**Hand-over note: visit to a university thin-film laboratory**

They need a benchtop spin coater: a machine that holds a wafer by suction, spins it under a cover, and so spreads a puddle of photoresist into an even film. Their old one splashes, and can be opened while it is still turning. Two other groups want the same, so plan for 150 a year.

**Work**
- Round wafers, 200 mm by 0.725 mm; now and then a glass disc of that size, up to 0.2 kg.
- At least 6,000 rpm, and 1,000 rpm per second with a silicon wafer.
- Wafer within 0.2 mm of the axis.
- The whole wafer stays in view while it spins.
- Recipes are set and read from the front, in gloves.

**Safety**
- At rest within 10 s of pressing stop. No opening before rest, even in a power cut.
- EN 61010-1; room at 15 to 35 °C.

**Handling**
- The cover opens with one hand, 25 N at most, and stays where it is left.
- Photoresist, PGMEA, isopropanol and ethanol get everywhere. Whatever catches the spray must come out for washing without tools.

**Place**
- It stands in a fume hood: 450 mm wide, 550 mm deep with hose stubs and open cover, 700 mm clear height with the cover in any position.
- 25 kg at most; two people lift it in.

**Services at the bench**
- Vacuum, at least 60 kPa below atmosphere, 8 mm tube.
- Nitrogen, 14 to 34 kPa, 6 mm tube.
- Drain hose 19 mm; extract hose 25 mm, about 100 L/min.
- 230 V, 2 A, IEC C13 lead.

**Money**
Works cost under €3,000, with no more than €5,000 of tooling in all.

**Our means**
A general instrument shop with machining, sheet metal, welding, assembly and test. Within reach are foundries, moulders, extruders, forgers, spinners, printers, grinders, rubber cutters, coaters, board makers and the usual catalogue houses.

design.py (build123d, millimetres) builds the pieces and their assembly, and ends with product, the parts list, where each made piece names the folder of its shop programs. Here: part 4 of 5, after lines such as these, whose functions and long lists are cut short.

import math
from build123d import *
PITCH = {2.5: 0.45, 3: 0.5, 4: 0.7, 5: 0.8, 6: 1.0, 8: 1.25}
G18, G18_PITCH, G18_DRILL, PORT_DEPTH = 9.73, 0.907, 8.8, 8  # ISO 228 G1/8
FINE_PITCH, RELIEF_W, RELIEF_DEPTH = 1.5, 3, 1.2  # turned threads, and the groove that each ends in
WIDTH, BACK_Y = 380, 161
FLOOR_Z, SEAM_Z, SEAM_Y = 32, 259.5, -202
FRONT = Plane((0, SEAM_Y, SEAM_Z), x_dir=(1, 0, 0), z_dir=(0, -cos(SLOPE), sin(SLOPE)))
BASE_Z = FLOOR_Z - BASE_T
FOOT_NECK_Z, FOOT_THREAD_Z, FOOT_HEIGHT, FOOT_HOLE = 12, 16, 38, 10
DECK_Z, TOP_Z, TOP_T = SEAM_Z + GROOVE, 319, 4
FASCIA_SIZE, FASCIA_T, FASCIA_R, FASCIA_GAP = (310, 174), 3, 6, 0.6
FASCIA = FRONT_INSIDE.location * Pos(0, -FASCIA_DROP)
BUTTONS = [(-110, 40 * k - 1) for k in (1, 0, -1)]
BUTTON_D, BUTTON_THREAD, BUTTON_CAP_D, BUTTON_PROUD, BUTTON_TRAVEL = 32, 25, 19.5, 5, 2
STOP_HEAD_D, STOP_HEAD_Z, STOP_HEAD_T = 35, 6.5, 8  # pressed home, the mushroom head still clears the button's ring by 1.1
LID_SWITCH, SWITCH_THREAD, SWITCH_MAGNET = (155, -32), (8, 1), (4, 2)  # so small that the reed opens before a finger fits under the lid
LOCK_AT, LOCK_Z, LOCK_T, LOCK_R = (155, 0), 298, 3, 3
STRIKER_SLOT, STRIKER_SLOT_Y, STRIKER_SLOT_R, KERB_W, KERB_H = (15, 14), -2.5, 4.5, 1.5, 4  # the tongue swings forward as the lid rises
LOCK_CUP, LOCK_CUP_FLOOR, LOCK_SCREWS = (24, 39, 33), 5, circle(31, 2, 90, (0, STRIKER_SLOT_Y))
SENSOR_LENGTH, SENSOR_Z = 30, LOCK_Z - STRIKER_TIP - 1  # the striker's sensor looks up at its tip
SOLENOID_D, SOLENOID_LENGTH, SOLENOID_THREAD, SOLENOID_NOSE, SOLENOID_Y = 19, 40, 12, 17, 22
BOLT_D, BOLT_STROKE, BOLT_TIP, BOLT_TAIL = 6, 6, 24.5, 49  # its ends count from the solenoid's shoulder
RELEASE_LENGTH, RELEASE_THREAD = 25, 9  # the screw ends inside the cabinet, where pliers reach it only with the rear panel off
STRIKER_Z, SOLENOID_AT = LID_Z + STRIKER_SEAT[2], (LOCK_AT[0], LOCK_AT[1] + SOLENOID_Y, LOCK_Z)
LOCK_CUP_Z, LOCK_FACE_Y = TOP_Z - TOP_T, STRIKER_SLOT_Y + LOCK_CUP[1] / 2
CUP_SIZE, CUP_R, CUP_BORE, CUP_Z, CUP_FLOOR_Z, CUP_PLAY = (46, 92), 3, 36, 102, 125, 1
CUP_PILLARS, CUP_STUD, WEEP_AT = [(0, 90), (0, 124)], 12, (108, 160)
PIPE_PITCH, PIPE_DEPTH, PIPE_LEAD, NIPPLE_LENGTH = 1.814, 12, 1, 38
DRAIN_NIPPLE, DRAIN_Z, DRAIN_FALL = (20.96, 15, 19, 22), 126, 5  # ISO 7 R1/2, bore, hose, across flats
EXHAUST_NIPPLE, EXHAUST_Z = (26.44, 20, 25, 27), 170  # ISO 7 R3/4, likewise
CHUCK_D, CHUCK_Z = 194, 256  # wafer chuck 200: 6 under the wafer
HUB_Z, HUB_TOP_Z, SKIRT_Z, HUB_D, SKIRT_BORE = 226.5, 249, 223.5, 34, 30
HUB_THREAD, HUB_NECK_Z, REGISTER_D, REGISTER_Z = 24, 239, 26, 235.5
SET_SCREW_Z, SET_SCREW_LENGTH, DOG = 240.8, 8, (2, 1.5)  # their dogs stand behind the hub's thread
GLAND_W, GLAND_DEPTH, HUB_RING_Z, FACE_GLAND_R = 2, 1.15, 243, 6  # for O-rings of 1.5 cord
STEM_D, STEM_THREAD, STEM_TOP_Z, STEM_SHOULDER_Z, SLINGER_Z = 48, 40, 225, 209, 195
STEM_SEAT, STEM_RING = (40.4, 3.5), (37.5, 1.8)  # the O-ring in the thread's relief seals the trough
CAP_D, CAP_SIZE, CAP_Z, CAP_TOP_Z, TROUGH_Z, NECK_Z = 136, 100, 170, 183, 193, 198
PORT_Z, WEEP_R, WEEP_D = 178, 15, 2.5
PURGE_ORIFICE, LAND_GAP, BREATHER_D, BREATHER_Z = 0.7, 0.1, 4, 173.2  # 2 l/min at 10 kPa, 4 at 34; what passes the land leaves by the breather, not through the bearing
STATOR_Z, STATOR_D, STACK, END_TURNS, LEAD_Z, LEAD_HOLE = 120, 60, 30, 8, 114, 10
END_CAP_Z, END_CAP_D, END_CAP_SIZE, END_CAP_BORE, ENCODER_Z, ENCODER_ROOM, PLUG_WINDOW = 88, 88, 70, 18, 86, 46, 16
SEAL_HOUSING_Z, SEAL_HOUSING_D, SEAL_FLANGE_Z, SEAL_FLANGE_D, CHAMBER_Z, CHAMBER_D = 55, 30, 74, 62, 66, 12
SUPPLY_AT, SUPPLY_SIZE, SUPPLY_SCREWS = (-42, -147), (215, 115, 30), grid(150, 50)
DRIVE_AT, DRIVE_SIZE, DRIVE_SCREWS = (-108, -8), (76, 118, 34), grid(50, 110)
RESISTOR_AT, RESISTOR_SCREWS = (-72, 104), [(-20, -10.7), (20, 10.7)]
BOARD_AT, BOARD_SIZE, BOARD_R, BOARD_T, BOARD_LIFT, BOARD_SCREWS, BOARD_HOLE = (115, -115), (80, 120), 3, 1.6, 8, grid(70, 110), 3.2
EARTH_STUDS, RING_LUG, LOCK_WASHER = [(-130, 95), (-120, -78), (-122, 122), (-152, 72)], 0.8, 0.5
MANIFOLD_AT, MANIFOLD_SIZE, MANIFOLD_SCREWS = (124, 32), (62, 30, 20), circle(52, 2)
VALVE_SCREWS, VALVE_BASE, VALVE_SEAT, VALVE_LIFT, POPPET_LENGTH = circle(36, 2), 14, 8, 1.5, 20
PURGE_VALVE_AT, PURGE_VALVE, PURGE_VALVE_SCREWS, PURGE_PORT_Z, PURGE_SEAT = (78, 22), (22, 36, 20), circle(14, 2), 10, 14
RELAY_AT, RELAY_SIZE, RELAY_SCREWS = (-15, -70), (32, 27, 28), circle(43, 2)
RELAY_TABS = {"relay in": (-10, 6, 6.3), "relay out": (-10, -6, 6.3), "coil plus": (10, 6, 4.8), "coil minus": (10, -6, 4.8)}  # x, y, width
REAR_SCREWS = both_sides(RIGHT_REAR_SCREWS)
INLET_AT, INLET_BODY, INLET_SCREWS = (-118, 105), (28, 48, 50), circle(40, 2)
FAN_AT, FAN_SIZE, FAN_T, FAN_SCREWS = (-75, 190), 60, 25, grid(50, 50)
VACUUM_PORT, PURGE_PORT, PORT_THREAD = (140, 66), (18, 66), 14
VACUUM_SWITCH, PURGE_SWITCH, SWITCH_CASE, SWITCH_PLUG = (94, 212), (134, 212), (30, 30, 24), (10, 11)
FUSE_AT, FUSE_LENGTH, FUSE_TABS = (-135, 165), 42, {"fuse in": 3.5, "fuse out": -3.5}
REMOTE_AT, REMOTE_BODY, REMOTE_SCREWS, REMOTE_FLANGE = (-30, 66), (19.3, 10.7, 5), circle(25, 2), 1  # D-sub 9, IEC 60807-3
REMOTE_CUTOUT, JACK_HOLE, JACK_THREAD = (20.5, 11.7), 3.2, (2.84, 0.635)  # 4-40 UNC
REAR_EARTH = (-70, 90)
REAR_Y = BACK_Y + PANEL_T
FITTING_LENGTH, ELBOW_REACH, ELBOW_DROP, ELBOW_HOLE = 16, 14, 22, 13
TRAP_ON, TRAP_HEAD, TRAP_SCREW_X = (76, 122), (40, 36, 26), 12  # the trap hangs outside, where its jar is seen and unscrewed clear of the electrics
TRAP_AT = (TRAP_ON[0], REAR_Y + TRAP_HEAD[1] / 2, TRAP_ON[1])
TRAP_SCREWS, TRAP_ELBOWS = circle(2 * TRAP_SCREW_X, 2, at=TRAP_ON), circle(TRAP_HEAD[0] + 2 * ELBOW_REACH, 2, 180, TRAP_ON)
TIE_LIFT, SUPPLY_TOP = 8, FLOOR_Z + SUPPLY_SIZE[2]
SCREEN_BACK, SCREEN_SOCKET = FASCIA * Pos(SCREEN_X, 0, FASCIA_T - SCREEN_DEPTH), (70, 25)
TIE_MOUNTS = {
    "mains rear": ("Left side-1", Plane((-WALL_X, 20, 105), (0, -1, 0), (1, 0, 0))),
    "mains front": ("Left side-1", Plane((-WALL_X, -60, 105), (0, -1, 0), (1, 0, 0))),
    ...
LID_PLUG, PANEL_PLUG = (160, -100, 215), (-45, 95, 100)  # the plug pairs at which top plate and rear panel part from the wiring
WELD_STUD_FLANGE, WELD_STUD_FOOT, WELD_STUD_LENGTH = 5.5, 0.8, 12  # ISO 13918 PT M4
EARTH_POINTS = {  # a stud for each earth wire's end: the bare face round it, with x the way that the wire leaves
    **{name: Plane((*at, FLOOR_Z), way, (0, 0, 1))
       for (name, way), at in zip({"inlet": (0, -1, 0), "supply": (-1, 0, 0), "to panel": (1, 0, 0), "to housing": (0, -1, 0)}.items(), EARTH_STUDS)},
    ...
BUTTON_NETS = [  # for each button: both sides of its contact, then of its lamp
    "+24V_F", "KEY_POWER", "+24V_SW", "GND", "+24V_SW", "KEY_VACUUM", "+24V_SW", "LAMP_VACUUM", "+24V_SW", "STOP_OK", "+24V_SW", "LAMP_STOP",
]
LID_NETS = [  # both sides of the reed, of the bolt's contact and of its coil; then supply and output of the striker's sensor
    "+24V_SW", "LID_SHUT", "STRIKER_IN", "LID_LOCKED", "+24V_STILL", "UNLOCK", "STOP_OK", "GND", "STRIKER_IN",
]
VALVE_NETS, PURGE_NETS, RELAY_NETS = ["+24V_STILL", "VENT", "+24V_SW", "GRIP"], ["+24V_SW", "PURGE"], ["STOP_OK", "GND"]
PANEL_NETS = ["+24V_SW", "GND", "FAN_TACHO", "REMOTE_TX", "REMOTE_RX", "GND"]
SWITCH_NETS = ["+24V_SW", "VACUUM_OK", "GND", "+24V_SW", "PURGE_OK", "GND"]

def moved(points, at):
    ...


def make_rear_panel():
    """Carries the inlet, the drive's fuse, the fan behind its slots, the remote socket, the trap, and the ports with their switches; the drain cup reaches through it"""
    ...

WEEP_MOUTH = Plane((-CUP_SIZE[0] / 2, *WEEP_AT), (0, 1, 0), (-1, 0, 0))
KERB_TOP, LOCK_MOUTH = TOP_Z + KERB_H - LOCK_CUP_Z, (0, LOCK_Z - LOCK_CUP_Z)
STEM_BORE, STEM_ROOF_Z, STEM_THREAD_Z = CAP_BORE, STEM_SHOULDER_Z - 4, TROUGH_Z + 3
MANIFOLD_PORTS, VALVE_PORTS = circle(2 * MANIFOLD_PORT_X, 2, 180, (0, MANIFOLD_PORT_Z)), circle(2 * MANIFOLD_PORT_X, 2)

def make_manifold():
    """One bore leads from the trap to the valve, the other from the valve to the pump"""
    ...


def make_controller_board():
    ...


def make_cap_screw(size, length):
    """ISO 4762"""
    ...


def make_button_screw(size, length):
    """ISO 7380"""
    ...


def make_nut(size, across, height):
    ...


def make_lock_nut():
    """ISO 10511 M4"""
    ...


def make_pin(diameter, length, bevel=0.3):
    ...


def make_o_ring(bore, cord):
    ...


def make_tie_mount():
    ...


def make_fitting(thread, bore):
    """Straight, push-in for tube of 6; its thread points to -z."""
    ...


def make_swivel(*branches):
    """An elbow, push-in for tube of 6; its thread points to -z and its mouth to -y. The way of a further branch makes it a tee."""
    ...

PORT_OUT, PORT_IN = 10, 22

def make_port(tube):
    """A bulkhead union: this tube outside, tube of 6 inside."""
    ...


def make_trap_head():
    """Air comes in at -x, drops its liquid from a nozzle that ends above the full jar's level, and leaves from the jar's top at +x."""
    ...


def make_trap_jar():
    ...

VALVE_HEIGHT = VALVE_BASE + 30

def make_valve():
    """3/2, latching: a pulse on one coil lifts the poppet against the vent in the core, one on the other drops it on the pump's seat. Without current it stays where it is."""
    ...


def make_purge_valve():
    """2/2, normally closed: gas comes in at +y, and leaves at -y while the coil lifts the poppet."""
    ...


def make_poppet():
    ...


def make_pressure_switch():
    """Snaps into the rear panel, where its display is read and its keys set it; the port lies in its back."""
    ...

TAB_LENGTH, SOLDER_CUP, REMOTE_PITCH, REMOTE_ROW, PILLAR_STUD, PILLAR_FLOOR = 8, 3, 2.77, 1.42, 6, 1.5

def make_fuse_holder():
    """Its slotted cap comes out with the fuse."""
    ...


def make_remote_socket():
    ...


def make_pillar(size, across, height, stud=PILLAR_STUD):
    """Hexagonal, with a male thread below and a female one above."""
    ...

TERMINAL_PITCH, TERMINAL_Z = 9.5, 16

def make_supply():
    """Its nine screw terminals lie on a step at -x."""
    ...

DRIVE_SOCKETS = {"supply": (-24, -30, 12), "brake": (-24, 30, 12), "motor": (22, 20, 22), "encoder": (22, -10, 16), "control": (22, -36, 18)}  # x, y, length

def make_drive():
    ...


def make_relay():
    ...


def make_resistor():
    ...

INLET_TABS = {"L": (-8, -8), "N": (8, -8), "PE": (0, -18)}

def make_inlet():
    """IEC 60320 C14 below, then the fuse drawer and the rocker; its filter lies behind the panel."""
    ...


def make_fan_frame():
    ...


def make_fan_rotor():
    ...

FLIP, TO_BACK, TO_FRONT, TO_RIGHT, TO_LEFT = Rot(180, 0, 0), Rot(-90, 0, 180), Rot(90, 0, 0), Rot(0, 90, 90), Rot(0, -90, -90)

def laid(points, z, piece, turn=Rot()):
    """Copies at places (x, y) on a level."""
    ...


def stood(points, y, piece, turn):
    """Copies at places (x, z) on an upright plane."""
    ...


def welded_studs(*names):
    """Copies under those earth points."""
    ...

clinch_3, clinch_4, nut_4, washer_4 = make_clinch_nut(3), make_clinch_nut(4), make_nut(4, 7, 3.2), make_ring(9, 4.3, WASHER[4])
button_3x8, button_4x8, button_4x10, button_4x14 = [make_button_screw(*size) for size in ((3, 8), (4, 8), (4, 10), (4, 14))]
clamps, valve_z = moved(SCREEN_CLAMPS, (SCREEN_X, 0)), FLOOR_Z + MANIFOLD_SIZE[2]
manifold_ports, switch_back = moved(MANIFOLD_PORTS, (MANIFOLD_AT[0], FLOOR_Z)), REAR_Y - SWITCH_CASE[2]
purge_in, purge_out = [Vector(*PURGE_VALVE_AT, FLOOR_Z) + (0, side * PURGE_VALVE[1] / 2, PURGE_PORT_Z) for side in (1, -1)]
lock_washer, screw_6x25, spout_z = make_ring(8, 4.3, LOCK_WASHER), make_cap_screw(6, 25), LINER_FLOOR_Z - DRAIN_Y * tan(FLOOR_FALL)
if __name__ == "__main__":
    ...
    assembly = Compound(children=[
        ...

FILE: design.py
        Pos(*TRAP_AT) * make_trap_head(),  # Trap head-1
        Pos(*TRAP_AT) * Pos(0, 0, -TRAP_HEAD[2] / 2) * make_trap_jar(),  # Trap jar-1
        *stood(TRAP_SCREWS, BACK_Y, button_4x8, TO_FRONT),  # Trap screw
        *[Pos(*TRAP_AT) * Rot(0, turn, 0) * Pos(0, 0, TRAP_HEAD[0] / 2) * make_swivel() for turn in (-90, 90)],  # Trap elbow
        Pos(*MANIFOLD_AT, FLOOR_Z) * make_manifold(),  # Manifold-1
        *laid(moved(MANIFOLD_SCREWS, MANIFOLD_AT), valve_z, make_cap_screw(4, 25)),  # Manifold screw
        Pos(*MANIFOLD_AT, valve_z) * make_valve(),  # Valve body-1
        Pos(*MANIFOLD_AT, valve_z + VALVE_SEAT + VALVE_LIFT) * make_poppet(),  # Valve poppet-1
        *laid(moved(VALVE_PORTS, MANIFOLD_AT), valve_z + GLAND_DEPTH / 2, make_o_ring(4, 1.5)),  # Valve O-ring
        *laid(moved(VALVE_SCREWS, MANIFOLD_AT), valve_z + VALVE_BASE, make_cap_screw(3, 20)),  # Valve screw
        Pos(*PURGE_VALVE_AT, FLOOR_Z) * make_purge_valve(),  # Purge valve body-1
        Pos(*PURGE_VALVE_AT, FLOOR_Z + PURGE_SEAT) * Rot(0, 0, 90) * make_poppet(),  # Purge valve poppet-1
        Pos(purge_in) * TO_BACK * make_fitting(G18, 4),  # Purge valve fitting-1
        Pos(purge_out) * Rot(90, 0, 180) * make_swivel(),  # Purge elbow-1
        *laid(moved(PURGE_VALVE_SCREWS, PURGE_VALVE_AT), BASE_Z, button_4x14, FLIP),  # Purge valve screw

        Pos(*SUPPLY_AT, FLOOR_Z) * make_supply(),  # Power supply-1
        *laid(moved(SUPPLY_SCREWS, SUPPLY_AT), BASE_Z, button_4x14, FLIP),  # Supply screw
        Pos(*DRIVE_AT, FLOOR_Z) * make_drive(),  # Servo drive-1
        *laid(moved(DRIVE_SCREWS, DRIVE_AT), FLOOR_Z + 4, button_4x10),  # Drive screw
        Pos(*RESISTOR_AT, FLOOR_Z) * make_resistor(),  # Brake resistor-1
        *laid(moved(RESISTOR_SCREWS, RESISTOR_AT), FLOOR_Z + 2, button_3x8),  # Resistor screw
        Pos(*RELAY_AT, FLOOR_Z) * make_relay(),  # Drive relay-1
        *laid(moved(RELAY_SCREWS, RELAY_AT), FLOOR_Z + 2, button_3x8),  # Relay screw
        *laid(moved(BOARD_SCREWS, BOARD_AT), FLOOR_Z, make_pillar(3, 5.5, BOARD_LIFT)),  # Standoff
        Pos(*BOARD_AT, FLOOR_Z + BOARD_LIFT) * make_controller_board(),  # Controller board-1
        *laid(moved(BOARD_SCREWS, BOARD_AT), FLOOR_Z + BOARD_LIFT + BOARD_T, make_cap_screw(3, 6)),  # Board screw
        *laid(EARTH_STUDS, BASE_Z, make_pin(4, 20)),  # Earth stud
        *stood([REAR_EARTH], REAR_Y, make_pin(4, 20), TO_FRONT),  # Earth stud
        *welded_studs("housing", "to bowl", "to fascia", "to deck", "deck"),  # Wall stud
        *welded_studs("fascia"),  # Fascia stud
        *[face.location * lock_washer for face in EARTH_POINTS.values()],  # Earth washer
        *[face.offset(LOCK_WASHER + RING_LUG).location * nut_4 for face in EARTH_POINTS.values()],  # Earth nut
        *[plane.location * make_tie_mount() for _, plane in TIE_MOUNTS.values()],  # Tie mount

        Pos(0, REAR_Y, 0) * make_rear_panel(),  # Rear panel-1
        *stood(REAR_SCREWS, REAR_Y, button_4x8, TO_BACK),  # Rear screw
        *stood(moved(INLET_SCREWS, INLET_AT), BACK_Y, clinch_3, TO_FRONT),  # Inlet nut
        *stood([INLET_AT], REAR_Y, make_inlet(), TO_BACK),  # Mains inlet
        *stood(moved(INLET_SCREWS, INLET_AT), REAR_Y + 3, button_3x8, TO_BACK),  # Inlet screw
        *stood([FAN_AT], BACK_Y, make_fan_frame(), TO_FRONT),  # Fan frame
        *stood([FAN_AT], BACK_Y, make_fan_rotor(), TO_FRONT),  # Fan rotor
        *stood(moved(FAN_SCREWS, FAN_AT), REAR_Y, make_button_screw(4, 35), TO_BACK),  # Fan screw
        *stood(moved(FAN_SCREWS, FAN_AT), BACK_Y - FAN_T, make_lock_nut(), TO_FRONT),  # Fan nut
        *stood([VACUUM_PORT], REAR_Y, make_port(8), TO_BACK),  # Vacuum port
        *stood([PURGE_PORT], REAR_Y, make_port(6), TO_BACK),  # Purge port
        *stood([FUSE_AT], REAR_Y, make_fuse_holder(), TO_BACK),  # Fuse holder
        *stood([VACUUM_PORT, PURGE_PORT, FUSE_AT], BACK_Y, make_nut(PORT_THREAD, 17, 4), TO_FRONT),  # Port nut
        *stood([VACUUM_SWITCH], REAR_Y, make_pressure_switch(), TO_BACK),  # Vacuum switch
        *stood([VACUUM_SWITCH], switch_back, make_swivel((0, 0, 1)), TO_FRONT),  # Vacuum tee
        *stood([PURGE_SWITCH], REAR_Y, make_pressure_switch(), TO_BACK),  # Purge switch
        *stood([PURGE_SWITCH], switch_back, make_swivel((0, 0, 1)), TO_FRONT),  # Purge tee
        *stood([REMOTE_AT], REAR_Y, make_remote_socket(), TO_BACK),  # Remote socket
        *stood(moved(REMOTE_SCREWS, REMOTE_AT), REAR_Y + REMOTE_FLANGE, make_pillar(JACK_THREAD[0], 5, 6), TO_BACK),  # Jack post
        *stood(moved(REMOTE_SCREWS, REMOTE_AT), BACK_Y, make_nut(JACK_THREAD[0], 5, 1.6), TO_FRONT),  # Jack nut
    ])

    def copies(name, last, first=1):
        return [f"{name}-{k}" for k in range(first, last + 1)]

    def made(folder, material, finish, **more):
        return {"folder": folder, "material": material, "finish": finish, **more}

    def bought(name, material, finish, grams, **more):
        return {"bought": name, "material": material, "finish": finish, "grams": grams, **more}

    def standard(part, *names):
        """Screws, nuts, washers and pins are of grade A2."""
        grade = {"material": STAINLESS, "finish": "stainless steel"} if part.startswith("ISO") else {}
        return {name: {"bought": part, **grade} for name in names}

    def thread(male, size, pitch, start, end, at=(0, 0)):
        return {"male": male, "d": size, "pitch": pitch, "from": [*at, start], "to": [*at, end]}

    def joined(names, other, how):
        return [[name, other, how] for name in names]

    def put(names, way=None, travel=30):
        step = {"put": [names] if isinstance(names, str) else names}
        return {**step, "from": way, "travel": travel} if way else step

    def group(name, *steps):
        return {"group": name, "steps": list(steps)}

    ABOVE, BELOW, RIGHT, LEFT, BEHIND, BEFORE = [0, 0, 1], [0, 0, -1], [1, 0, 0], [-1, 0, 0], [0, 1, 0], [0, -1, 0]
    OUTSIDE, INSIDE, OVER_THE_RIM = list(FRONT.z_dir), list(-FRONT.z_dir), [[32, 0, 0], [0, 0, 220]]
    DC01, ALLOY, SHEET_ALLOY, STAINLESS, WHITE = "steel DC01", "aluminium 6061-T6", "aluminium 5052-H32", "stainless steel 304", "#eeeeea paint"
    MOTOR = "frameless brushless servo motor 60 x 46, 24 V 180 W, 0.25 N m, 7000 rpm"
    ENCODER = "hollow-shaft magnetic kit encoder 5 V, 14-bit absolute, RS-485, bore 8"
    HINGE = "stainless friction torque hinge 0.75 N m, flag and knurled shaft 4, of a handed pair"
    BUTTON = "momentary push button switch 25 mm IP65 24 V 2 A, with ring lamp and return spring"
    STOP = f"latching push button switch 25 mm IP65 24 V 2 A, normally closed, with red mushroom head {STOP_HEAD_D}, lamp in the head and return spring"
    SCREEN = "7-inch touch screen panel 24 V 6 W, RS-232"
    LOCK = "tubular locking solenoid 24 V 4 W, spring-locked, power to release, bevelled bolt 6, stroke 6, with locked contact"
    VALVE = "3/2 vacuum solenoid valve 24 V 4 W, latching, two coils, orifice 3, EPDM seats"
    GAS_VALVE = "2/2 solenoid valve G1/8, 24 V 2 W, normally closed, spring return"
    FAN, FOOT, TRAP = "fan 60 x 25 with brushless motor, 24 V 2 W", "levelling foot 44, M8, with rubber pad", "vacuum liquid trap G1/8, 25 ml"
    switch_port = thread(False, G18, G18_PITCH, -SWITCH_CASE[2], PORT_DEPTH - SWITCH_CASE[2])
    buttons = {  # body and cap
        "power button": ("Button body-1", "Button cap-1"), "vacuum button": ("Button body-2", "Button cap-2"), "stop button": ("Stop button body-1", "Stop button cap-1"),
    }
    mounts = dict(zip(TIE_MOUNTS, copies("Tie mount", len(TIE_MOUNTS))))

    def mounts_on(copy):
        return [mounts[name] for name, (on, _) in TIE_MOUNTS.items() if on == copy]

    def end(on, by, at, out, **more):
        return {"on": on, "by": by, "at": list(at), "out": out, **more}

    def ties(*names):
        return {name: {"tie": mounts[name], "at": list(TIE_MOUNTS[name][1].offset(TIE_LIFT).origin), "along": list(TIE_MOUNTS[name][1].x_dir)} for name in names}

    def board_socket(ref):
        return {"board": "Controller board-1", "ref": ref}

    def drive_socket(name, plug, **more):
        x, y, _ = DRIVE_SOCKETS[name]
        return end("Servo drive-1", plug, (DRIVE_AT[0] + x, DRIVE_AT[1] + y, FLOOR_Z + DRIVE_SIZE[2] + 3), ABOVE, row=BEHIND, **more)

    def supply_terminal(number):
        """From the back: L, N, earth, three of 0 V, three of +24 V."""
        return end("Power supply-1", "fork", (SUPPLY_AT[0] + 7 - SUPPLY_SIZE[0] / 2, SUPPLY_AT[1] + (5 - number) * TERMINAL_PITCH, FLOOR_Z + TERMINAL_Z), LEFT, row=ABOVE)

    def inlet_tab(name):
        return end("Mains inlet-1", "spade 4.8", (INLET_AT[0] - INLET_TABS[name][0], REAR_Y - INLET_BODY[2] - TAB_LENGTH, INLET_AT[1] + INLET_TABS[name][1]), BEFORE)

    def fuse_tab(name):
        return end("Fuse holder-1", "spade 6.3", (FUSE_AT[0], REAR_Y - FUSE_LENGTH - TAB_LENGTH, FUSE_AT[1] + FUSE_TABS[name]), BEFORE, row=RIGHT)

    def relay_tab(name):
        x, y, width = RELAY_TABS[name]
        return end("Drive relay-1", f"spade {width}", (RELAY_AT[0] + x, RELAY_AT[1] + y, FLOOR_Z + RELAY_SIZE[2] + TAB_LENGTH), ABOVE, row=RIGHT)

    def switch_plug(copy, at):
        return end(copy, "JST PH 3", (at[0] + SWITCH_PLUG[0], switch_back, at[1] + SWITCH_PLUG[1]), BEFORE, row=RIGHT, keyed="by colour")

    def inline(at, out, mate, nets):
        return {"by": f"JST SM {len(nets)}", "at": list(at), "out": out, "row": RIGHT, "mates": mate}

    def swivel_mouth(copy, way):
        return end(copy, "fitting", Vector(swivels[copy]) + Vector(way) * ELBOW_DROP, way)

    earth_studs = dict(zip(EARTH_POINTS, [*copies("Earth stud", 5), *copies("Wall stud", 5), "Bowl stud-7", "Fascia stud-1"]))

    def lug(name):
        face = EARTH_POINTS[name].offset(LOCK_WASHER)
        return end(earth_studs[name], "ring M4", face.origin, list(face.x_dir), row=list(face.z_dir))

    def bond(name, after, first, second, length, *points):
        return {"name": name, "after": after, "ends": {"a": first, "b": second}, "runs": [["a", length, *points, "b"]],
                "wires": [["PE", "a.1", "b.1", "1.5 mm2 green-yellow"]]}

    def tube(name, after, first, second, length, *points, of="soft polyolefin"):
        return {"name": name, "after": after, "ends": {"a": first, "b": second}, "runs": [["a", length, *points, "b"]],
                "cables": [{"kind": f"{of} hose 6x4", "d": 6, "from": "a", "to": "b"}]}

    swivels = {
        "Vacuum elbow-1": (0, 0, SEAL_HOUSING_Z - ELBOW_REACH), "Purge elbow-1": purge_out - (0, ELBOW_REACH, 0),
        **{copy: (x, TRAP_AT[1], z) for copy, (x, z) in zip(copies("Trap elbow", 2), TRAP_ELBOWS)},
        **{copy: (x, switch_back - ELBOW_REACH, z) for copy, (x, z) in (("Vacuum tee-1", VACUUM_SWITCH), ("Purge tee-1", PURGE_SWITCH))},
    }
    manifold_mouths = [(x, MANIFOLD_AT[1] + MANIFOLD_SIZE[1] / 2 + FITTING_LENGTH, z) for x, z in manifold_ports]
    lid_colours, panel_colours = ("red", "white", "grey", "yellow", "orange", "violet", "brown", "blue", "black"), ("red", "black", "yellow", "white", "green", "black")
    lid_pins = [f"{name}.{k}" for name, count in (("switch", 2), ("lock", 4), ("sensor", 3)) for k in range(1, count + 1)]
    HOUSED = "Groove spacer-1"  # housing and rear panel are on, and top and front still open

    # Supplies: 230 V 1.3 A from the inlet (switch, two fuses T3.15 A, filter) to the power supply, by "Mains".
    #   Earth goes from the inlet to the base by "Earth", from there to supply, rear panel and housing, and from the housing to deck, fascia and bowl.
    #   The top plate is bonded to the bowl by six serrated washers, and the lid to the deck by its hinges.
    #   24 V 9 A from the power supply through the rear panel's fuse T12 A and the drive relay to the servo drive, by "Drive feed"; 24 V 1.3 A at most to the controller board (fused there), by "Board feed".
    # Spindle motor: drive U, V, W, by "Motor". Encoder: drive, by "Encoder". Brake resistor: the drive's chopper, by "Brake"; at 26 V it takes 560 W, all that peak torque gives back.
    # Drive commands, enable, fault, standstill and its logic supply: board J4, by "Drive link". Screen, on which a run is started: J2, by "Screen". Power, vacuum and stop buttons: J3, by "Buttons".
    #   These two and "Fascia earth" hang in loops, so that the fascia lies on the bench while they are plugged.
    # Stop: its normally closed contact latches open. With no processor between, it drops the drive relay (J12, by "Relay coil") and the enable line; the drive brakes on the rotor's own energy.
    # Lid interlock: J5, by "Interlock" and "Lid leads". Stop, the striker's sensor and the bolt's contact lie in series in the enable line, with a switch that needs both the reed and the controller.
    #   When it opens, the drive brakes to rest. The controller starts no run unless it has seen reed and lock open since the last.
    # Lid lock: J5 likewise. Vacuum valve: J6, by "Valve". The lock and the valve's vent coil get current only while the drive reports standstill; the valve changes only at a pulse.
    #   If the mains fail, the lid stays locked and the wafer held; the release screw inside the cabinet, pulled with pliers once the rear panel is off, then frees the lid.
    # Purge valve, open from loading until a minute after the run: J11, by "Purge valve".
    # Vacuum and purge switches, without which no run starts or goes on: J7, by "Switches". Fan: J8, and remote socket: J10, by "Fan and remote" and "Panel leads".
    harnesses = [
        {"name": "Mains", "after": HOUSED,
         "ends": {"in L": inlet_tab("L"), "in N": inlet_tab("N"), "L": supply_terminal(1), "N": supply_terminal(2)},
         "holds": ties("mains rear", "mains front"),
         "runs": [{"via": via, "cover": "sleeve"} for via in (["in L", 145, "mains rear"], ["in N", 135, "mains rear"], ["mains rear", 85, "mains front"],
                                                              ["mains front", 95, "L"], ["mains front", 100, "N"])],
         "wires": [["L", "in L.1", "L.1", "0.75 mm2 brown", 1.3], ["N", "in N.1", "N.1", "0.75 mm2 blue", 1.3]]},
        bond("Earth", HOUSED, inlet_tab("PE"), lug("inlet"), 100),
        bond("Supply earth", HOUSED, lug("supply"), supply_terminal(3), 100),
        bond("Panel earth", "Cup screw-1", lug("to panel"), {**lug("panel"), "after": HOUSED}, 125),
        bond("Housing earth", HOUSED, lug("to housing"), lug("housing"), 90),
        bond("Bowl earth", "Top screw-1", lug("to bowl"), lug("bowl"), 140),
        bond("Deck earth", "Deck screw-1", lug("to deck"), lug("deck"), 125, [-155, -112, 262]),
        bond("Fascia earth", HOUSED, lug("to fascia"), lug("fascia"), 290, [-150, -160, 215], [-95, -165, 185], [-140, -200, 135]),
        {"name": "Drive feed", "after": HOUSED,
         "ends": {"minus": supply_terminal(4), "plus": supply_terminal(7), "drive": drive_socket("supply", "pluggable 5.08 2", keyed="by coding pins"), **{name: fuse_tab(name) for name in FUSE_TABS},
                  **{name: relay_tab(name) for name in ("relay in", "relay out")}},
         "holds": {"fork": {"at": [-160, -125, 90], "along": BEHIND}, "branch": {"at": [-150, -70, 122], "along": BEHIND}, "relay": {"at": [-65, -70, 118], "along": RIGHT}, **ties("fuse")},
         "runs": [["minus", 50, "fork"], ["plus", 70, "fork"], {"via": ["fork", 70, "branch"], "cover": "twisted"}, ["branch", 65, "drive"],
                  {"via": ["branch", 105, "fuse"], "cover": "twisted"}, ["fuse", 140, "fuse in"], ["fuse", 140, "fuse out"],
                  {"via": ["branch", 95, "relay"], "cover": "twisted"}, ["relay", 65, "relay in"], ["relay", 65, "relay out"]],
         "wires": [["+24V", "plus.1", "fuse in.1", "1.5 mm2 red", 9], ["+24V_FUSED", "fuse out.1", "relay in.1", "1.5 mm2 orange", 9],
                   ["+24V_DRIVE", "relay out.1", "drive.1", "1.5 mm2 violet", 9], ["GND", "minus.1", "drive.2", "1.5 mm2 black", 9]]},
        {"name": "Relay coil", "after": HOUSED,
         "ends": {"board": board_socket("J12"), **{name: relay_tab(name) for name in ("coil plus", "coil minus")}},
         "holds": {"fork": {"at": [30, -72, 108], "along": RIGHT}},
         "runs": [["coil plus", 55, "fork"], ["coil minus", 55, "fork"], {"via": ["fork", 95, "board"], "cover": "twisted"}],
         "wires": [[net, f"{tab}.1", f"board.{k}", f"AWG24 {colour}", 0.04] for k, (net, tab, colour) in enumerate(zip(RELAY_NETS, ("coil plus", "coil minus"), ("red", "black")), 1)]},
        {"name": "Board feed", "after": HOUSED,
         "ends": {"minus": supply_terminal(6), "plus": supply_terminal(9), "board": board_socket("J1")},
         "holds": ties("feed left", "feed right"),
         "runs": [["minus", 80, "feed left"], ["plus", 75, "feed left"], ["feed left", 145, "feed right", 85, "board"]],
         "wires": [["+24V", "plus.1", "board.1", "AWG16 red", 1.3], ["GND", "minus.1", "board.2", "AWG16 black", 1.3]]},
        {"name": "Motor", "after": "Drive screw-1",
         "ends": {"motor": end("Motor stator-1", "lead", (-26, 0, LEAD_Z), LEFT), "drive": drive_socket("motor", "pluggable 5.08 3", fitted_in_place=True)},
         "runs": [["motor", 85, [-45, 0, LEAD_Z], "drive"]],
         "wires": [[phase, f"motor.{k}", f"drive.{k}", f"AWG18 PTFE {colour}", 8] for k, (phase, colour) in enumerate(zip("UVW", ("yellow", "red", "black")), 1)]},
        {"name": "Encoder", "after": "Drive screw-1",
         "ends": {"encoder": end("Encoder-1", "JST GH 4", (-21, 0, ENCODER_Z - 4), LEFT, row=BEHIND), "drive": drive_socket("encoder", "JST PH 4")},
         "runs": [["encoder", 80, "drive"]],
         "cables": [{"kind": "4x0.08 screened cable", "d": 3, "from": "encoder", "to": "drive",
                     "cores": [["ENC_5V", "1", "1", "red", 0.02], ["ENC_A", "2", "2", "white"], ["ENC_B", "3", "3", "green"], ["GND", "4", "4", "black", 0.02]]}]},
        {"name": "Brake", "after": "Drive screw-1",
         "ends": {"drive": drive_socket("brake", "pluggable 5.08 2", keyed="by coding pins"),
                  **{name: end("Brake resistor-1", "solder", (RESISTOR_AT[0] + dx, RESISTOR_AT[1], FLOOR_Z + 9.2), ABOVE) for name, dx in (("left", -32), ("right", 32))}},
         "holds": {"fork": {"at": [-75, 55, 90], "along": BEHIND}},
         "runs": [["drive", 80, "fork"], ["fork", 80, "left"], ["fork", 90, "right"]],
         "wires": [["BRAKE+", "drive.1", "left.1", "AWG16 silicone white", 7], ["BRAKE-", "drive.2", "right.1", "AWG16 silicone white", 7]]},
        {"name": "Drive link", "after": HOUSED,
         "ends": {"drive": drive_socket("control", "JST XH 8"), "board": board_socket("J4")},
         "holds": ties("link left", "link right"),
         "runs": [["drive", 115, "link left", 78, "link right", 120, "board"]],
         "cables": [{"kind": "8x0.08 screened cable", "d": 4, "from": "drive", "to": "board",
                     "cores": [["RS485_A", "1", "1", "white"], ["RS485_B", "2", "2", "green"], ["GND", "3", "3", "black"], ["ENABLE", "4", "4", "yellow", 0.01],
                               ["FAULT", "5", "5", "grey", 0.01], ["STANDSTILL", "6", "6", "pink", 0.01], ["GND", "7", "7", "brown", 0.1], ["+24V_SW", "8", "8", "red", 0.1]]}]},
        {"name": "Screen", "after": HOUSED,
         "ends": {"screen": end("Touch screen-1", "JST XH 4", (SCREEN_BACK * Pos(*SCREEN_SOCKET, -3)).position, INSIDE, row=RIGHT), "board": board_socket("J2")},
         "holds": ties("screen back"),
         "runs": [["screen", 90, "screen back", 260, [120, -205, 75], [150, -205, 125], [142, -178, 150], "board"]],
         "cables": [{"kind": "4x0.25 cable", "d": 4, "from": "screen", "to": "board",
                     "cores": [["+24V_SW", "1", "1", "red", 0.25], ["RS232_TX", "2", "2", "white"], ["RS232_RX", "3", "3", "green"], ["GND", "4", "4", "black", 0.25]]}]},
        {"name": "Buttons", "after": "@fascia",
         "ends": {"board": board_socket("J3"),
                  **{f"button {k}": end(body, "solder", (FASCIA * Pos(*at, FASCIA_T - 38)).position, INSIDE, row=RIGHT, pitch=4.5)
                     for k, ((body, _), at) in enumerate(zip(buttons.values(), BUTTONS), 1)}},
         "holds": ties("buttons", "button loom"),
         "runs": [["button 1", 130, "buttons"], ["button 2", 110, "buttons"], ["button 3", 105, "buttons"],
                  {"via": ["buttons", 80, "button loom", 280, [75, -175, 135], [55, -135, 160], [100, -130, 140], "board"], "cover": "braid"}],
         "wires": [[net, f"button {k // 4 + 1}.{k % 4 + 1}", f"board.{k + 1}", f"AWG24 {('red', 'orange', 'yellow', 'black')[k % 4]}", 1 if k < 2 else 0.02]
                   for k, net in enumerate(BUTTON_NETS)]},
        {"name": "Lid leads", "after": "@bowl",
         "ends": {"switch": end("Lid switch-1", "lead", (*LID_SWITCH, TOP_Z - SENSOR_LENGTH), BELOW), "plug": inline(LID_PLUG, ABOVE, "Interlock.plug", LID_NETS),
                  "lock": end("Lock solenoid-1", "lead", Vector(SOLENOID_AT) + (0, SOLENOID_LENGTH - 5, -SOLENOID_D / 2), BELOW),
                  "sensor": end("Striker sensor-1", "lead", (*LOCK_AT, SENSOR_Z - SENSOR_LENGTH), BELOW)},
         "holds": ties("lid leads"),
         "runs": [["switch", 60, "lid leads", 115, "plug"], ["lock", 160, [140, 0, 268], "lid leads"], ["sensor", 110, "lid leads"]],
         "wires": [[net, pin, f"plug.{k}", f"AWG24 {colour}", 0.17 if k in (5, 6) else 0.02] for k, (net, pin, colour) in enumerate(zip(LID_NETS, lid_pins, lid_colours), 1)]},
        {"name": "Interlock", "after": HOUSED,
         "ends": {"plug": inline(LID_PLUG, BELOW, "Lid leads.plug", LID_NETS), "board": board_socket("J5")},
         "holds": ties("lid high", "lid low"),
         "runs": [["plug", 60, "lid high", 58, "lid low", 85, "board"]],
         "wires": [[net, f"plug.{k}", f"board.{k}", f"AWG24 {colour}", 0.17 if k in (5, 6) else 0.02] for k, (net, colour) in enumerate(zip(LID_NETS, lid_colours), 1)]},
        {"name": "Valve", "after": "Manifold screw-1",
         "ends": {"coil": end("Valve body-1", "lead", (MANIFOLD_AT[0], MANIFOLD_AT[1] - 11, valve_z + 30), BEFORE), "board": board_socket("J6")},
         "runs": [{"via": ["coil", 105, "board"], "cover": "twisted"}],
         "wires": [[net, f"coil.{k}", f"board.{k}", f"AWG24 {colour}", 0.17] for k, (net, colour) in enumerate(zip(VALVE_NETS, ("orange", "black", "red", "white")), 1)]},
        {"name": "Purge valve", "after": "Purge valve screw-1",
         "ends": {"coil": end("Purge valve body-1", "lead", (*PURGE_VALVE_AT, FLOOR_Z + VALVE_HEIGHT), ABOVE), "board": board_socket("J11")},
         "runs": [{"via": ["coil", 150, [66, -30, 95], "board"], "cover": "twisted"}],
         "wires": [[net, f"coil.{k}", f"board.{k}", f"AWG24 {colour}", 0.08] for k, (net, colour) in enumerate(zip(PURGE_NETS, ("red", "black")), 1)]},
        {"name": "Switches", "after": HOUSED,
         "ends": {"vacuum": switch_plug("Vacuum switch-1", VACUUM_SWITCH), "purge": switch_plug("Purge switch-1", PURGE_SWITCH), "board": board_socket("J7")},
         "holds": ties("switches high", "switches low"),
         "runs": [["vacuum", 140, "switches high"], ["purge", 125, "switches high"], {"via": ["switches high", 130, "switches low", 135, "board"], "cover": "braid"}],
         "wires": [[net, f"{('vacuum', 'purge')[k // 3]}.{k % 3 + 1}", f"board.{k + 1}", f"AWG24 {('brown', 'black', 'blue')[k % 3]}", 0.02] for k, net in enumerate(SWITCH_NETS)]},
        {"name": "Panel leads", "after": "@rear panel",
         "ends": {"fan": end("Fan frame-1", "lead", (FAN_AT[0] + 15, BACK_Y - FAN_T / 2, FAN_AT[1] - FAN_SIZE / 2), BELOW), "plug": inline(PANEL_PLUG, BEHIND, "Fan and remote.plug", PANEL_NETS),
                  "remote": end("Remote socket-1", "solder", (REMOTE_AT[0], REAR_Y - REMOTE_BODY[2] - SOLDER_CUP, REMOTE_AT[1] + REMOTE_ROW), BEFORE, row=RIGHT, pitch=REMOTE_PITCH)},
         "holds": ties("fan panel"),
         "runs": [["fan", 55, "fan panel", 80, "plug"], ["remote", 75, "plug"]],
         "wires": [[net, pin, f"plug.{k}", f"AWG24 {colour}", 0.08 if k < 3 else 0.01]
                   for k, (net, pin, colour) in enumerate(zip(PANEL_NETS, ("fan.1", "fan.2", "fan.3", "remote.2", "remote.3", "remote.5"), panel_colours), 1)]},
        {"name": "Fan and remote", "after": HOUSED,
         "ends": {"plug": inline(PANEL_PLUG, BEFORE, "Panel leads.plug", PANEL_NETS), "board": board_socket("J8"), "serial": board_socket("J10")},
         "holds": ties("fan rear", "fan front"),
         "runs": [["plug", 130, [-45, 45, 85], "fan rear", 140, [54, 58, 42], "fan front", 80, "board"], ["fan front", 110, "serial"]],
         "wires": [[PANEL_NETS[k], f"plug.{k + 1}", f"board.{k + 1}", f"AWG24 {panel_colours[k]}", 0.08] for k in range(3)],
         "cables": [{"kind": "3x0.14 screened cable", "d": 3.2, "from": "plug", "to": "serial",
                     "cores": [[PANEL_NETS[k], str(k + 1), str(k - 2), panel_colours[k]] for k in range(3, 6)]}]},
        tube("Chuck vacuum", HOUSED, swivel_mouth("Vacuum elbow-1", BEHIND), swivel_mouth("Trap elbow-1", BEFORE), 185, of="PTFE"),
        tube("Trap vacuum", HOUSED, swivel_mouth("Trap elbow-2", BEFORE), swivel_mouth("Vacuum tee-1", BEFORE), 175),
        tube("Switch vacuum", HOUSED, swivel_mouth("Vacuum tee-1", BELOW), end("Vacuum fitting-1", "fitting", manifold_mouths[0], BEHIND), 195),
        tube("Pump vacuum", HOUSED, end("Vacuum fitting-2", "fitting", manifold_mouths[1], BEHIND),
             end("Vacuum port-1", "fitting", (VACUUM_PORT[0], REAR_Y - PORT_IN, VACUUM_PORT[1]), BEFORE), 88),
        tube("Purge inlet", HOUSED, end("Purge port-1", "fitting", (PURGE_PORT[0], REAR_Y - PORT_IN, PURGE_PORT[1]), BEFORE),
             end("Purge valve fitting-1", "fitting", purge_in + (0, FITTING_LENGTH, 0), BEHIND), 120),
        tube("Switch purge", HOUSED, swivel_mouth("Purge elbow-1", ABOVE), swivel_mouth("Purge tee-1", BELOW), 215),
        tube("Purge", HOUSED, swivel_mouth("Purge tee-1", BEFORE), end("Purge fitting-1", "fitting", (CAP_SIZE / 2 + FITTING_LENGTH, 0, PORT_Z), RIGHT), 150),
        tube("Weep", "Cup screw-1", end("Small fitting-1", "fitting", (-CAP_SIZE / 2 - FITTING_LENGTH, 0, PORT_Z), LEFT),
             end("Small fitting-2", "fitting", WEEP_MOUTH.offset(FITTING_LENGTH).origin, LEFT), 160, of="PTFE"),
    ]

    product = {
        "name": "Benchtop spin coater",
        "yearly": 150,
        "pieces": {
            "Base plate": made("base_plate", ALLOY, "anodised aluminium"),
            "Floor": made("floor", DC01, WHITE),
            "Right side": made("right_side", DC01, WHITE),
            "Left side": made("left_side", DC01, WHITE),
            "Nose": made("nose", DC01, WHITE),
            "Front panel": made("front_panel", DC01, WHITE),
            "Fascia frame": made("fascia_frame", DC01, WHITE),
            "Fascia": made("fascia", SHEET_ALLOY, "anodised aluminium"),
            "Rear panel": made("rear_panel", DC01, WHITE),
            "Service cover": made("service_cover", SHEET_ALLOY, "aluminium"),
            "Groove spacer": made("groove_spacer", "acetal (POM)", "dark grey plastic"),
            "Right deck side": made("right_deck_side", DC01, WHITE),
            "Left deck side": made("left_deck_side", DC01, WHITE),
            "Brow": made("brow", DC01, WHITE),
            "Front rail": made("front_rail", DC01, WHITE),
            "Rear rail": made("rear_rail", DC01, WHITE),
            "Side rail": made("side_rail", DC01, WHITE),
            "Top plate": made("top_plate", ALLOY, WHITE, threads=[thread(False, *SWITCH_THREAD, 0, TOP_T, LID_SWITCH)]),
            "Bowl": made("bowl", STAINLESS, "polished stainless steel"),
            "Centre cone": made("centre_cone", STAINLESS, "polished stainless steel"),
            "Drain spigot": made("drain_spigot", STAINLESS, "stainless steel"),
            "Liner": made("liner", STAINLESS, "polished stainless steel"),
            "Liner floor": made("liner_floor", STAINLESS, "polished stainless steel"),
            "Liner cone": made("liner_cone", STAINLESS, "polished stainless steel"),
            "Liner spout": made("liner_spout", STAINLESS, "polished stainless steel"),
            "Drain cup": made("drain_cup", "PP", "white plastic"),
            "Seam seal": made("seam_seal", "rubber EPDM", "black rubber"),
            "Bowl gasket": made("bowl_gasket", "foam", "black rubber"),  # closed-cell EPDM sponge, 80 kPa at a third
            "Neck gasket": made("neck_gasket", "rubber EPDM", "black rubber"),
            "Spigot gasket": made("spigot_gasket", "rubber EPDM", "black rubber"),
            "Groove gasket": made("groove_gasket", "foam", "black rubber"),  # soft closed-cell EPDM sponge, 30 kPa at 30%
            "Fascia gasket": made("fascia_gasket", "foam", "black rubber"),  # very soft EPDM sponge, 12 kPa at 30%
            "Lid": made("lid", ALLOY, WHITE),
            "Handle": made("handle", ALLOY, "polished aluminium"),
            "Right hinge block": made("right_hinge_block", STAINLESS, "stainless steel"),
            "Left hinge block": made("left_hinge_block", STAINLESS, "stainless steel"),
            "Spring arbor": made("spring_arbor", "stainless steel 303", "stainless steel"),
            "Lid spring": made("lid_spring", "stainless spring steel 301", "stainless steel"),
            "Trim ring": made("trim_ring", ALLOY, "polished aluminium"),
            "Clamp ring": made("clamp_ring", SHEET_ALLOY, "anodised aluminium"),
            "Lid gasket": made("lid_gasket", "foam", "black rubber"),  # very soft EPDM sponge, 12 kPa at 30%
            "Striker": made("striker", STAINLESS, "stainless steel"),

            "Lock cup": made("lock_cup", ALLOY, "anodised aluminium", threads=[
                thread(False, *SWITCH_THREAD, -LOCK_CUP[2], LOCK_CUP_FLOOR - LOCK_CUP[2]),
                {"male": False, "d": SOLENOID_THREAD, "pitch": 1, "from": [0, LOCK_FACE_Y, LOCK_MOUTH[1]], "to": [0, STRIKER_SLOT_Y + STRIKER_SLOT[1] / 2, LOCK_MOUTH[1]]}]),
            "Lock gasket": made("lock_gasket", "rubber EPDM", "black rubber"),
            "Post": made("post", ALLOY, "aluminium"),
            "Top cap": made("top_cap", ALLOY, "anodised aluminium", threads=[thread(True, STEM_THREAD, FINE_PITCH, CAP_TOP_Z + RELIEF_W - CAP_Z, TROUGH_Z - CAP_Z)]),
            "Motor barrel": made("motor_barrel", ALLOY, "anodised aluminium"),
            "Bottom cap": made("bottom_cap", ALLOY, "anodised aluminium"),
            "Seal housing": made("seal_housing", ALLOY, "anodised aluminium"),
            "Bearing retainer": made("bearing_retainer", STAINLESS, "stainless steel"),
            "Shaft": made("shaft", "stainless steel 17-4PH", "stainless steel"),
            "Slinger": made("slinger", "acetal (POM)", "white plastic"),
            "Guard stem": made("guard_stem", ALLOY, "anodised aluminium", threads=[thread(False, STEM_THREAD, FINE_PITCH, STEM_SEAT[1], STEM_THREAD_Z - CAP_TOP_Z)]),
            "Chuck hub": made("chuck_hub", "stainless steel 316", "stainless steel", threads=[thread(True, HUB_THREAD, FINE_PITCH, HUB_NECK_Z + RELIEF_W - HUB_Z, HUB_TOP_Z - HUB_Z)]),
            "Chuck": made("chuck", ALLOY, "anodised aluminium", threads=[thread(False, HUB_THREAD, FINE_PITCH, HUB_NECK_Z + 0.5 - CHUCK_Z, HUB_TOP_Z - RELIEF_W - CHUCK_Z)]),
            "Centring gauge": made("centring_gauge", "acetal (POM)", "white plastic"),
            "Manifold": made("manifold", ALLOY, "anodised aluminium"),
            "Controller board": made("controller_board", "FR4", "green plastic"),

            "Foot": bought(FOOT, STAINLESS, "stainless steel", 70, threads=[thread(True, 8, PITCH[8], FOOT_THREAD_Z, FOOT_HEIGHT)]),
            "Foot pad": bought(FOOT, "rubber NBR", "black rubber", 4),
            "Touch screen": bought(SCREEN, "ABS", "black plastic", 395),
            "Touch glass": bought(SCREEN, "glass", "#16242a plastic", 85),
            "Screen clamp": bought("panel clamp of the touch screen, M4", "mild steel S235", "zinc steel", 6, threads=[thread(False, 4, PITCH[4], 0, -6)]),
            "Button body": bought(BUTTON, STAINLESS, "chrome", 30, threads=[thread(True, BUTTON_THREAD, 1, 0, -16)]),
            "Button cap": bought(BUTTON, STAINLESS, "stainless steel", 6),
            "Stop button body": bought(STOP, STAINLESS, "chrome", 30, threads=[thread(True, BUTTON_THREAD, 1, 0, -16)]),
            "Stop button cap": bought(STOP, "PA6", "#c01818 plastic", 10),
            "Button nut": bought("panel nut M25 x 1", "brass C360", "nickel", 5, threads=[thread(False, BUTTON_THREAD, 1, 0, 3)]),
            "Fascia screw": bought("countersunk socket screw M3x8, small head", STAINLESS, "stainless steel", 0.5, threads=[thread(True, 3, PITCH[3], -1.25, -8)]),
            "Lid switch": bought("reed interlock switch M8 x 30, 24 V 0.5 A, with leads", "PA6", "black plastic", 8, threads=[thread(True, *SWITCH_THREAD, 0, SENSOR_LENGTH)]),
            "Striker sensor": bought("inductive proximity sensor M8 x 30, all-metal IP68, range 3, PNP, 24 V 0.2 A, with leads", STAINLESS, "stainless steel", 12,
                                     threads=[thread(True, *SWITCH_THREAD, 0, SENSOR_LENGTH)]),
            **{name: bought(f"weld stud ISO 13918 PT M4x12, {grade}", material, finish, grams, threads=[thread(True, 4, PITCH[4], WELD_STUD_FOOT, WELD_STUD_LENGTH)])
               for name, grade, material, finish, grams in (("Bowl stud", "A2", STAINLESS, "stainless steel", 1.2), ("Wall stud", "4.8", "mild steel S235", "copper", 1.2),
                                                            ("Fascia stud", "AlMg3", SHEET_ALLOY, "aluminium", 0.4))},
            "Chuck screw": bought("set screw ISO 4028 M3x8, dog point, with locking patch", STAINLESS, "stainless steel", 0.3,
                                  threads=[thread(True, 3, PITCH[3], SET_SCREW_LENGTH, DOG[1])]),
            "Circlip": bought("circlip DIN 471 17 x 1", "stainless spring steel 301", "stainless steel", 0.8, flexible=True),
            "Drive pin": bought("grooved pin ISO 8745 3x6", "stainless steel 303", "stainless steel", 0.3),
            **{name: bought("serrated lock washer DIN 6798 A 4.3", "stainless spring steel 301", "stainless steel", 0.1) for name in ("Earth washer", "Bowl washer")},
            **{name: bought(f"hose nipple {pipe} for hose {hose}", "PP", "white plastic", grams, threads=[thread(True, size, PIPE_PITCH, 4, -PIPE_DEPTH)])
               for name, pipe, (size, _, hose, _), grams in (("Drain nipple", "R1/2", DRAIN_NIPPLE, 7), ("Exhaust nipple", "R3/4", EXHAUST_NIPPLE, 10))},
            "Cup pillar": bought("hexagon standoff M6 x 70, male and female", ALLOY, "aluminium", 16,
                                 threads=[thread(True, 6, PITCH[6], 0, -CUP_STUD), thread(False, 6, PITCH[6], CUP_Z - FLOOR_Z, CUP_Z - FLOOR_Z - 18)]),
            "Window": bought("toughened glass disc 262 x 4", "glass", "clear", 540),
            "Window gasket": bought("EPDM sponge U-channel strip for 4 mm glass, 825 long", "foam", "black rubber", 14),
            "Hinge shaft": bought(HINGE, "stainless steel 420", "stainless steel", 3),
            "Right hinge leaf": bought(HINGE, STAINLESS, "stainless steel", 16),
            "Left hinge leaf": bought(HINGE, STAINLESS, "stainless steel", 16),
            "Lock solenoid": bought(LOCK, "mild steel S235", "zinc steel", 60, threads=[thread(True, SOLENOID_THREAD, 1, 0, SOLENOID_NOSE)]),
            "Lock bolt": bought(LOCK, "stainless steel 430", "stainless steel", 17, threads=[thread(False, 4, PITCH[4], -BOLT_TAIL, RELEASE_THREAD - BOLT_TAIL)]),
            "Solenoid nut": bought("panel nut M12 x 1", "brass C360", "nickel", 3, threads=[thread(False, SOLENOID_THREAD, 1, 0, 4)]),
            "Motor stator": bought(MOTOR, "electrical steel M270-35A", "blackened steel", 430),
            "Motor rotor": bought(MOTOR, "mild steel S235", "nickel", 120),
            "Encoder": bought(ENCODER, "PBT-GF30", "black plastic", 14),
            "Encoder hub": bought(ENCODER, "stainless steel 430", "nickel", 4),
            "Wave spring": bought("wave spring washer for a 28 bearing, 60 N at 2 high", "stainless spring steel 301", "stainless steel", 1),
            "Lip seal": bought("PTFE rotary shaft lip seal 8 x 18 x 5", "PTFE", "dark grey plastic", 2, flexible=True),  # only its lip bends; its steel case is 0.1 over the bore
            "Motor grommet": bought("grommet 10 x 6.5", "rubber NBR", "black rubber", 1),
            **{name: bought("push-in fitting G1/8 for tube 6, EPDM seals", "brass C360", "nickel", 10, threads=[thread(True, G18, G18_PITCH, 0, -6)])
               for name in ("Vacuum fitting", "Purge valve fitting")},
            "Small fitting": bought("push-in fitting M6 for tube 6, EPDM seals", "stainless steel 316", "stainless steel", 8, threads=[thread(True, 6, PITCH[6], 0, -6)]),
            "Purge fitting": bought(f"push-in fitting M6 for tube 6, with orifice {PURGE_ORIFICE}", "brass C360", "nickel", 8, threads=[thread(True, 6, PITCH[6], 0, -6)]),
            **{name: bought(f"swivel push-in {kind} G1/8 for tube 6, EPDM seals", "brass C360", "nickel", grams, threads=[thread(True, G18, G18_PITCH, 0, -6)])
               for name, kind, grams in (("Trap elbow", "elbow", 16), ("Vacuum elbow", "elbow", 16), ("Purge elbow", "elbow", 16), ("Vacuum tee", "run tee", 22), ("Purge tee", "run tee", 22))},
            "Vacuum port": bought("push-in bulkhead union, tube 8 to 6, EPDM seals", "brass C360", "nickel", 24, threads=[thread(True, PORT_THREAD, 1, 0, -16)]),
            "Purge port": bought("push-in bulkhead union, tube 6", "brass C360", "nickel", 24, threads=[thread(True, PORT_THREAD, 1, 0, -16)]),
            "Port nut": bought("bulkhead nut M14 x 1", "brass C360", "nickel", 3, threads=[thread(False, PORT_THREAD, 1, 0, 4)]),
            "Trap head": bought(TRAP, ALLOY, "aluminium", 70, threads=[
                thread(False, 30, 1.5, -TRAP_HEAD[2] / 2, 6 - TRAP_HEAD[2] / 2),
                *[{"male": False, "d": G18, "pitch": G18_PITCH, "from": [s * TRAP_HEAD[0] / 2, 0, 0], "to": [s * (TRAP_HEAD[0] / 2 - 7), 0, 0]} for s in (1, -1)],
                *[{"male": False, "d": 4, "pitch": PITCH[4], "from": [s * TRAP_SCREW_X, -TRAP_HEAD[1] / 2, 0], "to": [s * TRAP_SCREW_X, 8 - TRAP_HEAD[1] / 2, 0]} for s in (1, -1)]]),
            "Trap jar": bought(TRAP, "PP", "clear", 15, threads=[thread(True, 30, 1.5, 0, 6)]),
            "Valve body": bought(VALVE, STAINLESS, "black plastic", 110),
            "Valve poppet": bought(VALVE, "stainless steel 430", "stainless steel", 12),
            "Purge valve body": bought(GAS_VALVE, ALLOY, "black plastic", 70, threads=[
                *[thread(False, 4, PITCH[4], 0, 6, at) for at in PURGE_VALVE_SCREWS],
                *[{"male": False, "d": G18, "pitch": G18_PITCH, "from": [0, s * PURGE_VALVE[1] / 2, PURGE_PORT_Z], "to": [0, s * (PURGE_VALVE[1] / 2 - PORT_DEPTH), PURGE_PORT_Z]} for s in (1, -1)]]),
            "Purge valve poppet": bought(GAS_VALVE, "stainless steel 430", "stainless steel", 12),
            "Vacuum switch": bought("vacuum switch G1/8, 24 V, set at 57 kPa below atmosphere, with socket", "PBT-GF30", "light grey plastic", 45, threads=[switch_port]),
            "Purge switch": bought("pressure switch G1/8, 24 V, set at 10 kPa, with socket", "PBT-GF30", "light grey plastic", 45, threads=[switch_port]),
            "Fuse holder": bought("panel fuse holder 6.3 x 32, 16 A, with fuse T12 A", "PA6 V0", "black plastic", 12, threads=[thread(True, PORT_THREAD, 1, 0, -12)]),
            "Remote socket": bought("D-sub 9 panel socket with solder cups", "steel DC01", "nickel", 7),
            "Jack post": bought("D-sub jack post 4-40 UNC", "brass C360", "nickel", 1, threads=[thread(True, *JACK_THREAD, 0, -PILLAR_STUD)]),
            "Jack nut": bought("nut 4-40 UNC of a D-sub jack post", "brass C360", "nickel", 0.2, threads=[thread(False, *JACK_THREAD, 0, 1.6)]),
            "Standoff": bought("hexagon standoff M3 x 8, male and female", "brass C360", "nickel", 1.5,
                               threads=[thread(True, 3, PITCH[3], 0, -PILLAR_STUD), thread(False, 3, PITCH[3], BOARD_LIFT, PILLAR_FLOOR)]),
            "Power supply": bought("enclosed power supply 230 V to 24 V 320 W", SHEET_ALLOY, "aluminium", 760, threads=[thread(False, 4, PITCH[4], 0, 5, at) for at in SUPPLY_SCREWS]),
            "Servo drive": bought("servo drive 24 V 10 A (30 A peak) with separate logic supply, brake chopper, standstill output and an enable input that brakes to rest", SHEET_ALLOY, "black paint", 280),
            "Brake resistor": bought("aluminium-housed brake resistor 1.2 ohm 50 W with thermal fuse", ALLOY, "anodised aluminium", 35),
            "Drive relay": bought("flange-mounted power relay, normally open, 20 A at 28 V DC, coil 24 V 1 W, with spade tabs", "PBT-GF30 V0", "black plastic", 33),
            "Mains inlet": bought("IEC 60320 C14 inlet 250 V 4 A with two-pole switch, two fuses T3.15 A and mains filter", "PA6 V0", "black plastic", 90),
            "Tie mount": bought("self-adhesive cable tie mount 19 x 19", "PA6", "white plastic", 1),
            "Fan frame": bought(FAN, "PBT-GF30", "black plastic", 40),
            "Fan rotor": bought(FAN, "PBT-GF30", "black plastic", 20),

            **standard("BEARING 6001", "Bearing outer ring", "Bearing inner ring"),
            **standard("BEARING 6903", "Upper bearing outer ring", "Upper bearing inner ring"),
            **standard("CLINCH M4", "Floor nut", "Flange nut", "Back nut", "Rail nut"),
            **standard("CLINCH M3", "Fascia nut", "Inlet nut"),
            **standard("STUD M4x20", "Earth stud"),
            **standard("ISO4032 M4", "Bowl nut", "Earth nut"),
            **standard("ISO10511 M4", "Fan nut"),
            **standard("ISO4035 M4", "Stop nut"),
            **standard("ISO4035 M8", "Foot lock nut"),
            **standard("ISO4035 M8x1", "Lid switch nut", "Sensor nut"),
            **standard("ISO7089 M4", "Deck washer"),
            **standard("ISO7089 M6", "Post washer"),
            **standard("ISO7380 M3x8", "Retainer screw", "Encoder screw", "Inlet screw", "Striker screw", "Resistor screw", "Relay screw"),
            **standard("ISO7380 M4x8", "Trap screw", "Rear screw", "Cover screw"),
            **standard("ISO7380 M4x10", "Leaf screw", "Drive screw"),
            **standard("ISO7380 M4x14", "Base screw", "Supply screw", "Hinge screw", "Purge valve screw"),
            **standard("ISO7380 M4x35", "Fan screw"),
            **standard("ISO10642 M3x8", "Ring screw"),
            **standard("ISO10642 M3x10", "Lock screw"),
            **standard("ISO10642 M4x10", "Top screw"),
            **standard("ISO4762 M3x6", "Board screw"),
            **standard("ISO4762 M3x12", "Handle screw"),
            **standard("ISO4762 M3x20", "Seal housing screw", "Valve screw"),
            **standard("ISO4762 M4x12", "Deck screw"),
            **standard("ISO4762 M4x25", "Screen screw", "Manifold screw", "Release screw"),
            **standard("ISO4762 M4x90", "Tie screw"),
            **standard("ISO4762 M6x25", "Post screw", "Spindle screw", "Cup screw"),
            **standard("FOOT 8x3", "Bumper"),
            **standard("MAGNET 4x2", "Switch magnet"),
            **standard("MAGNET 12x3", "Lid magnet", "Catch magnet"),
            "Chuck O-ring": {"bought": "ORING 12x1.5", "material": "rubber EPDM"},
            "Slinger O-ring": {"bought": "ORING 17x1.5", "material": "rubber EPDM"},
            "Shaft O-ring": {"bought": "ORING 10x1.5", "material": "rubber EPDM"},
            "Stem O-ring": {"bought": "ORING 37.5x1.8", "material": "rubber EPDM"},
            "Valve O-ring": {"bought": "ORING 4x1.5", "material": "rubber EPDM"},
        },
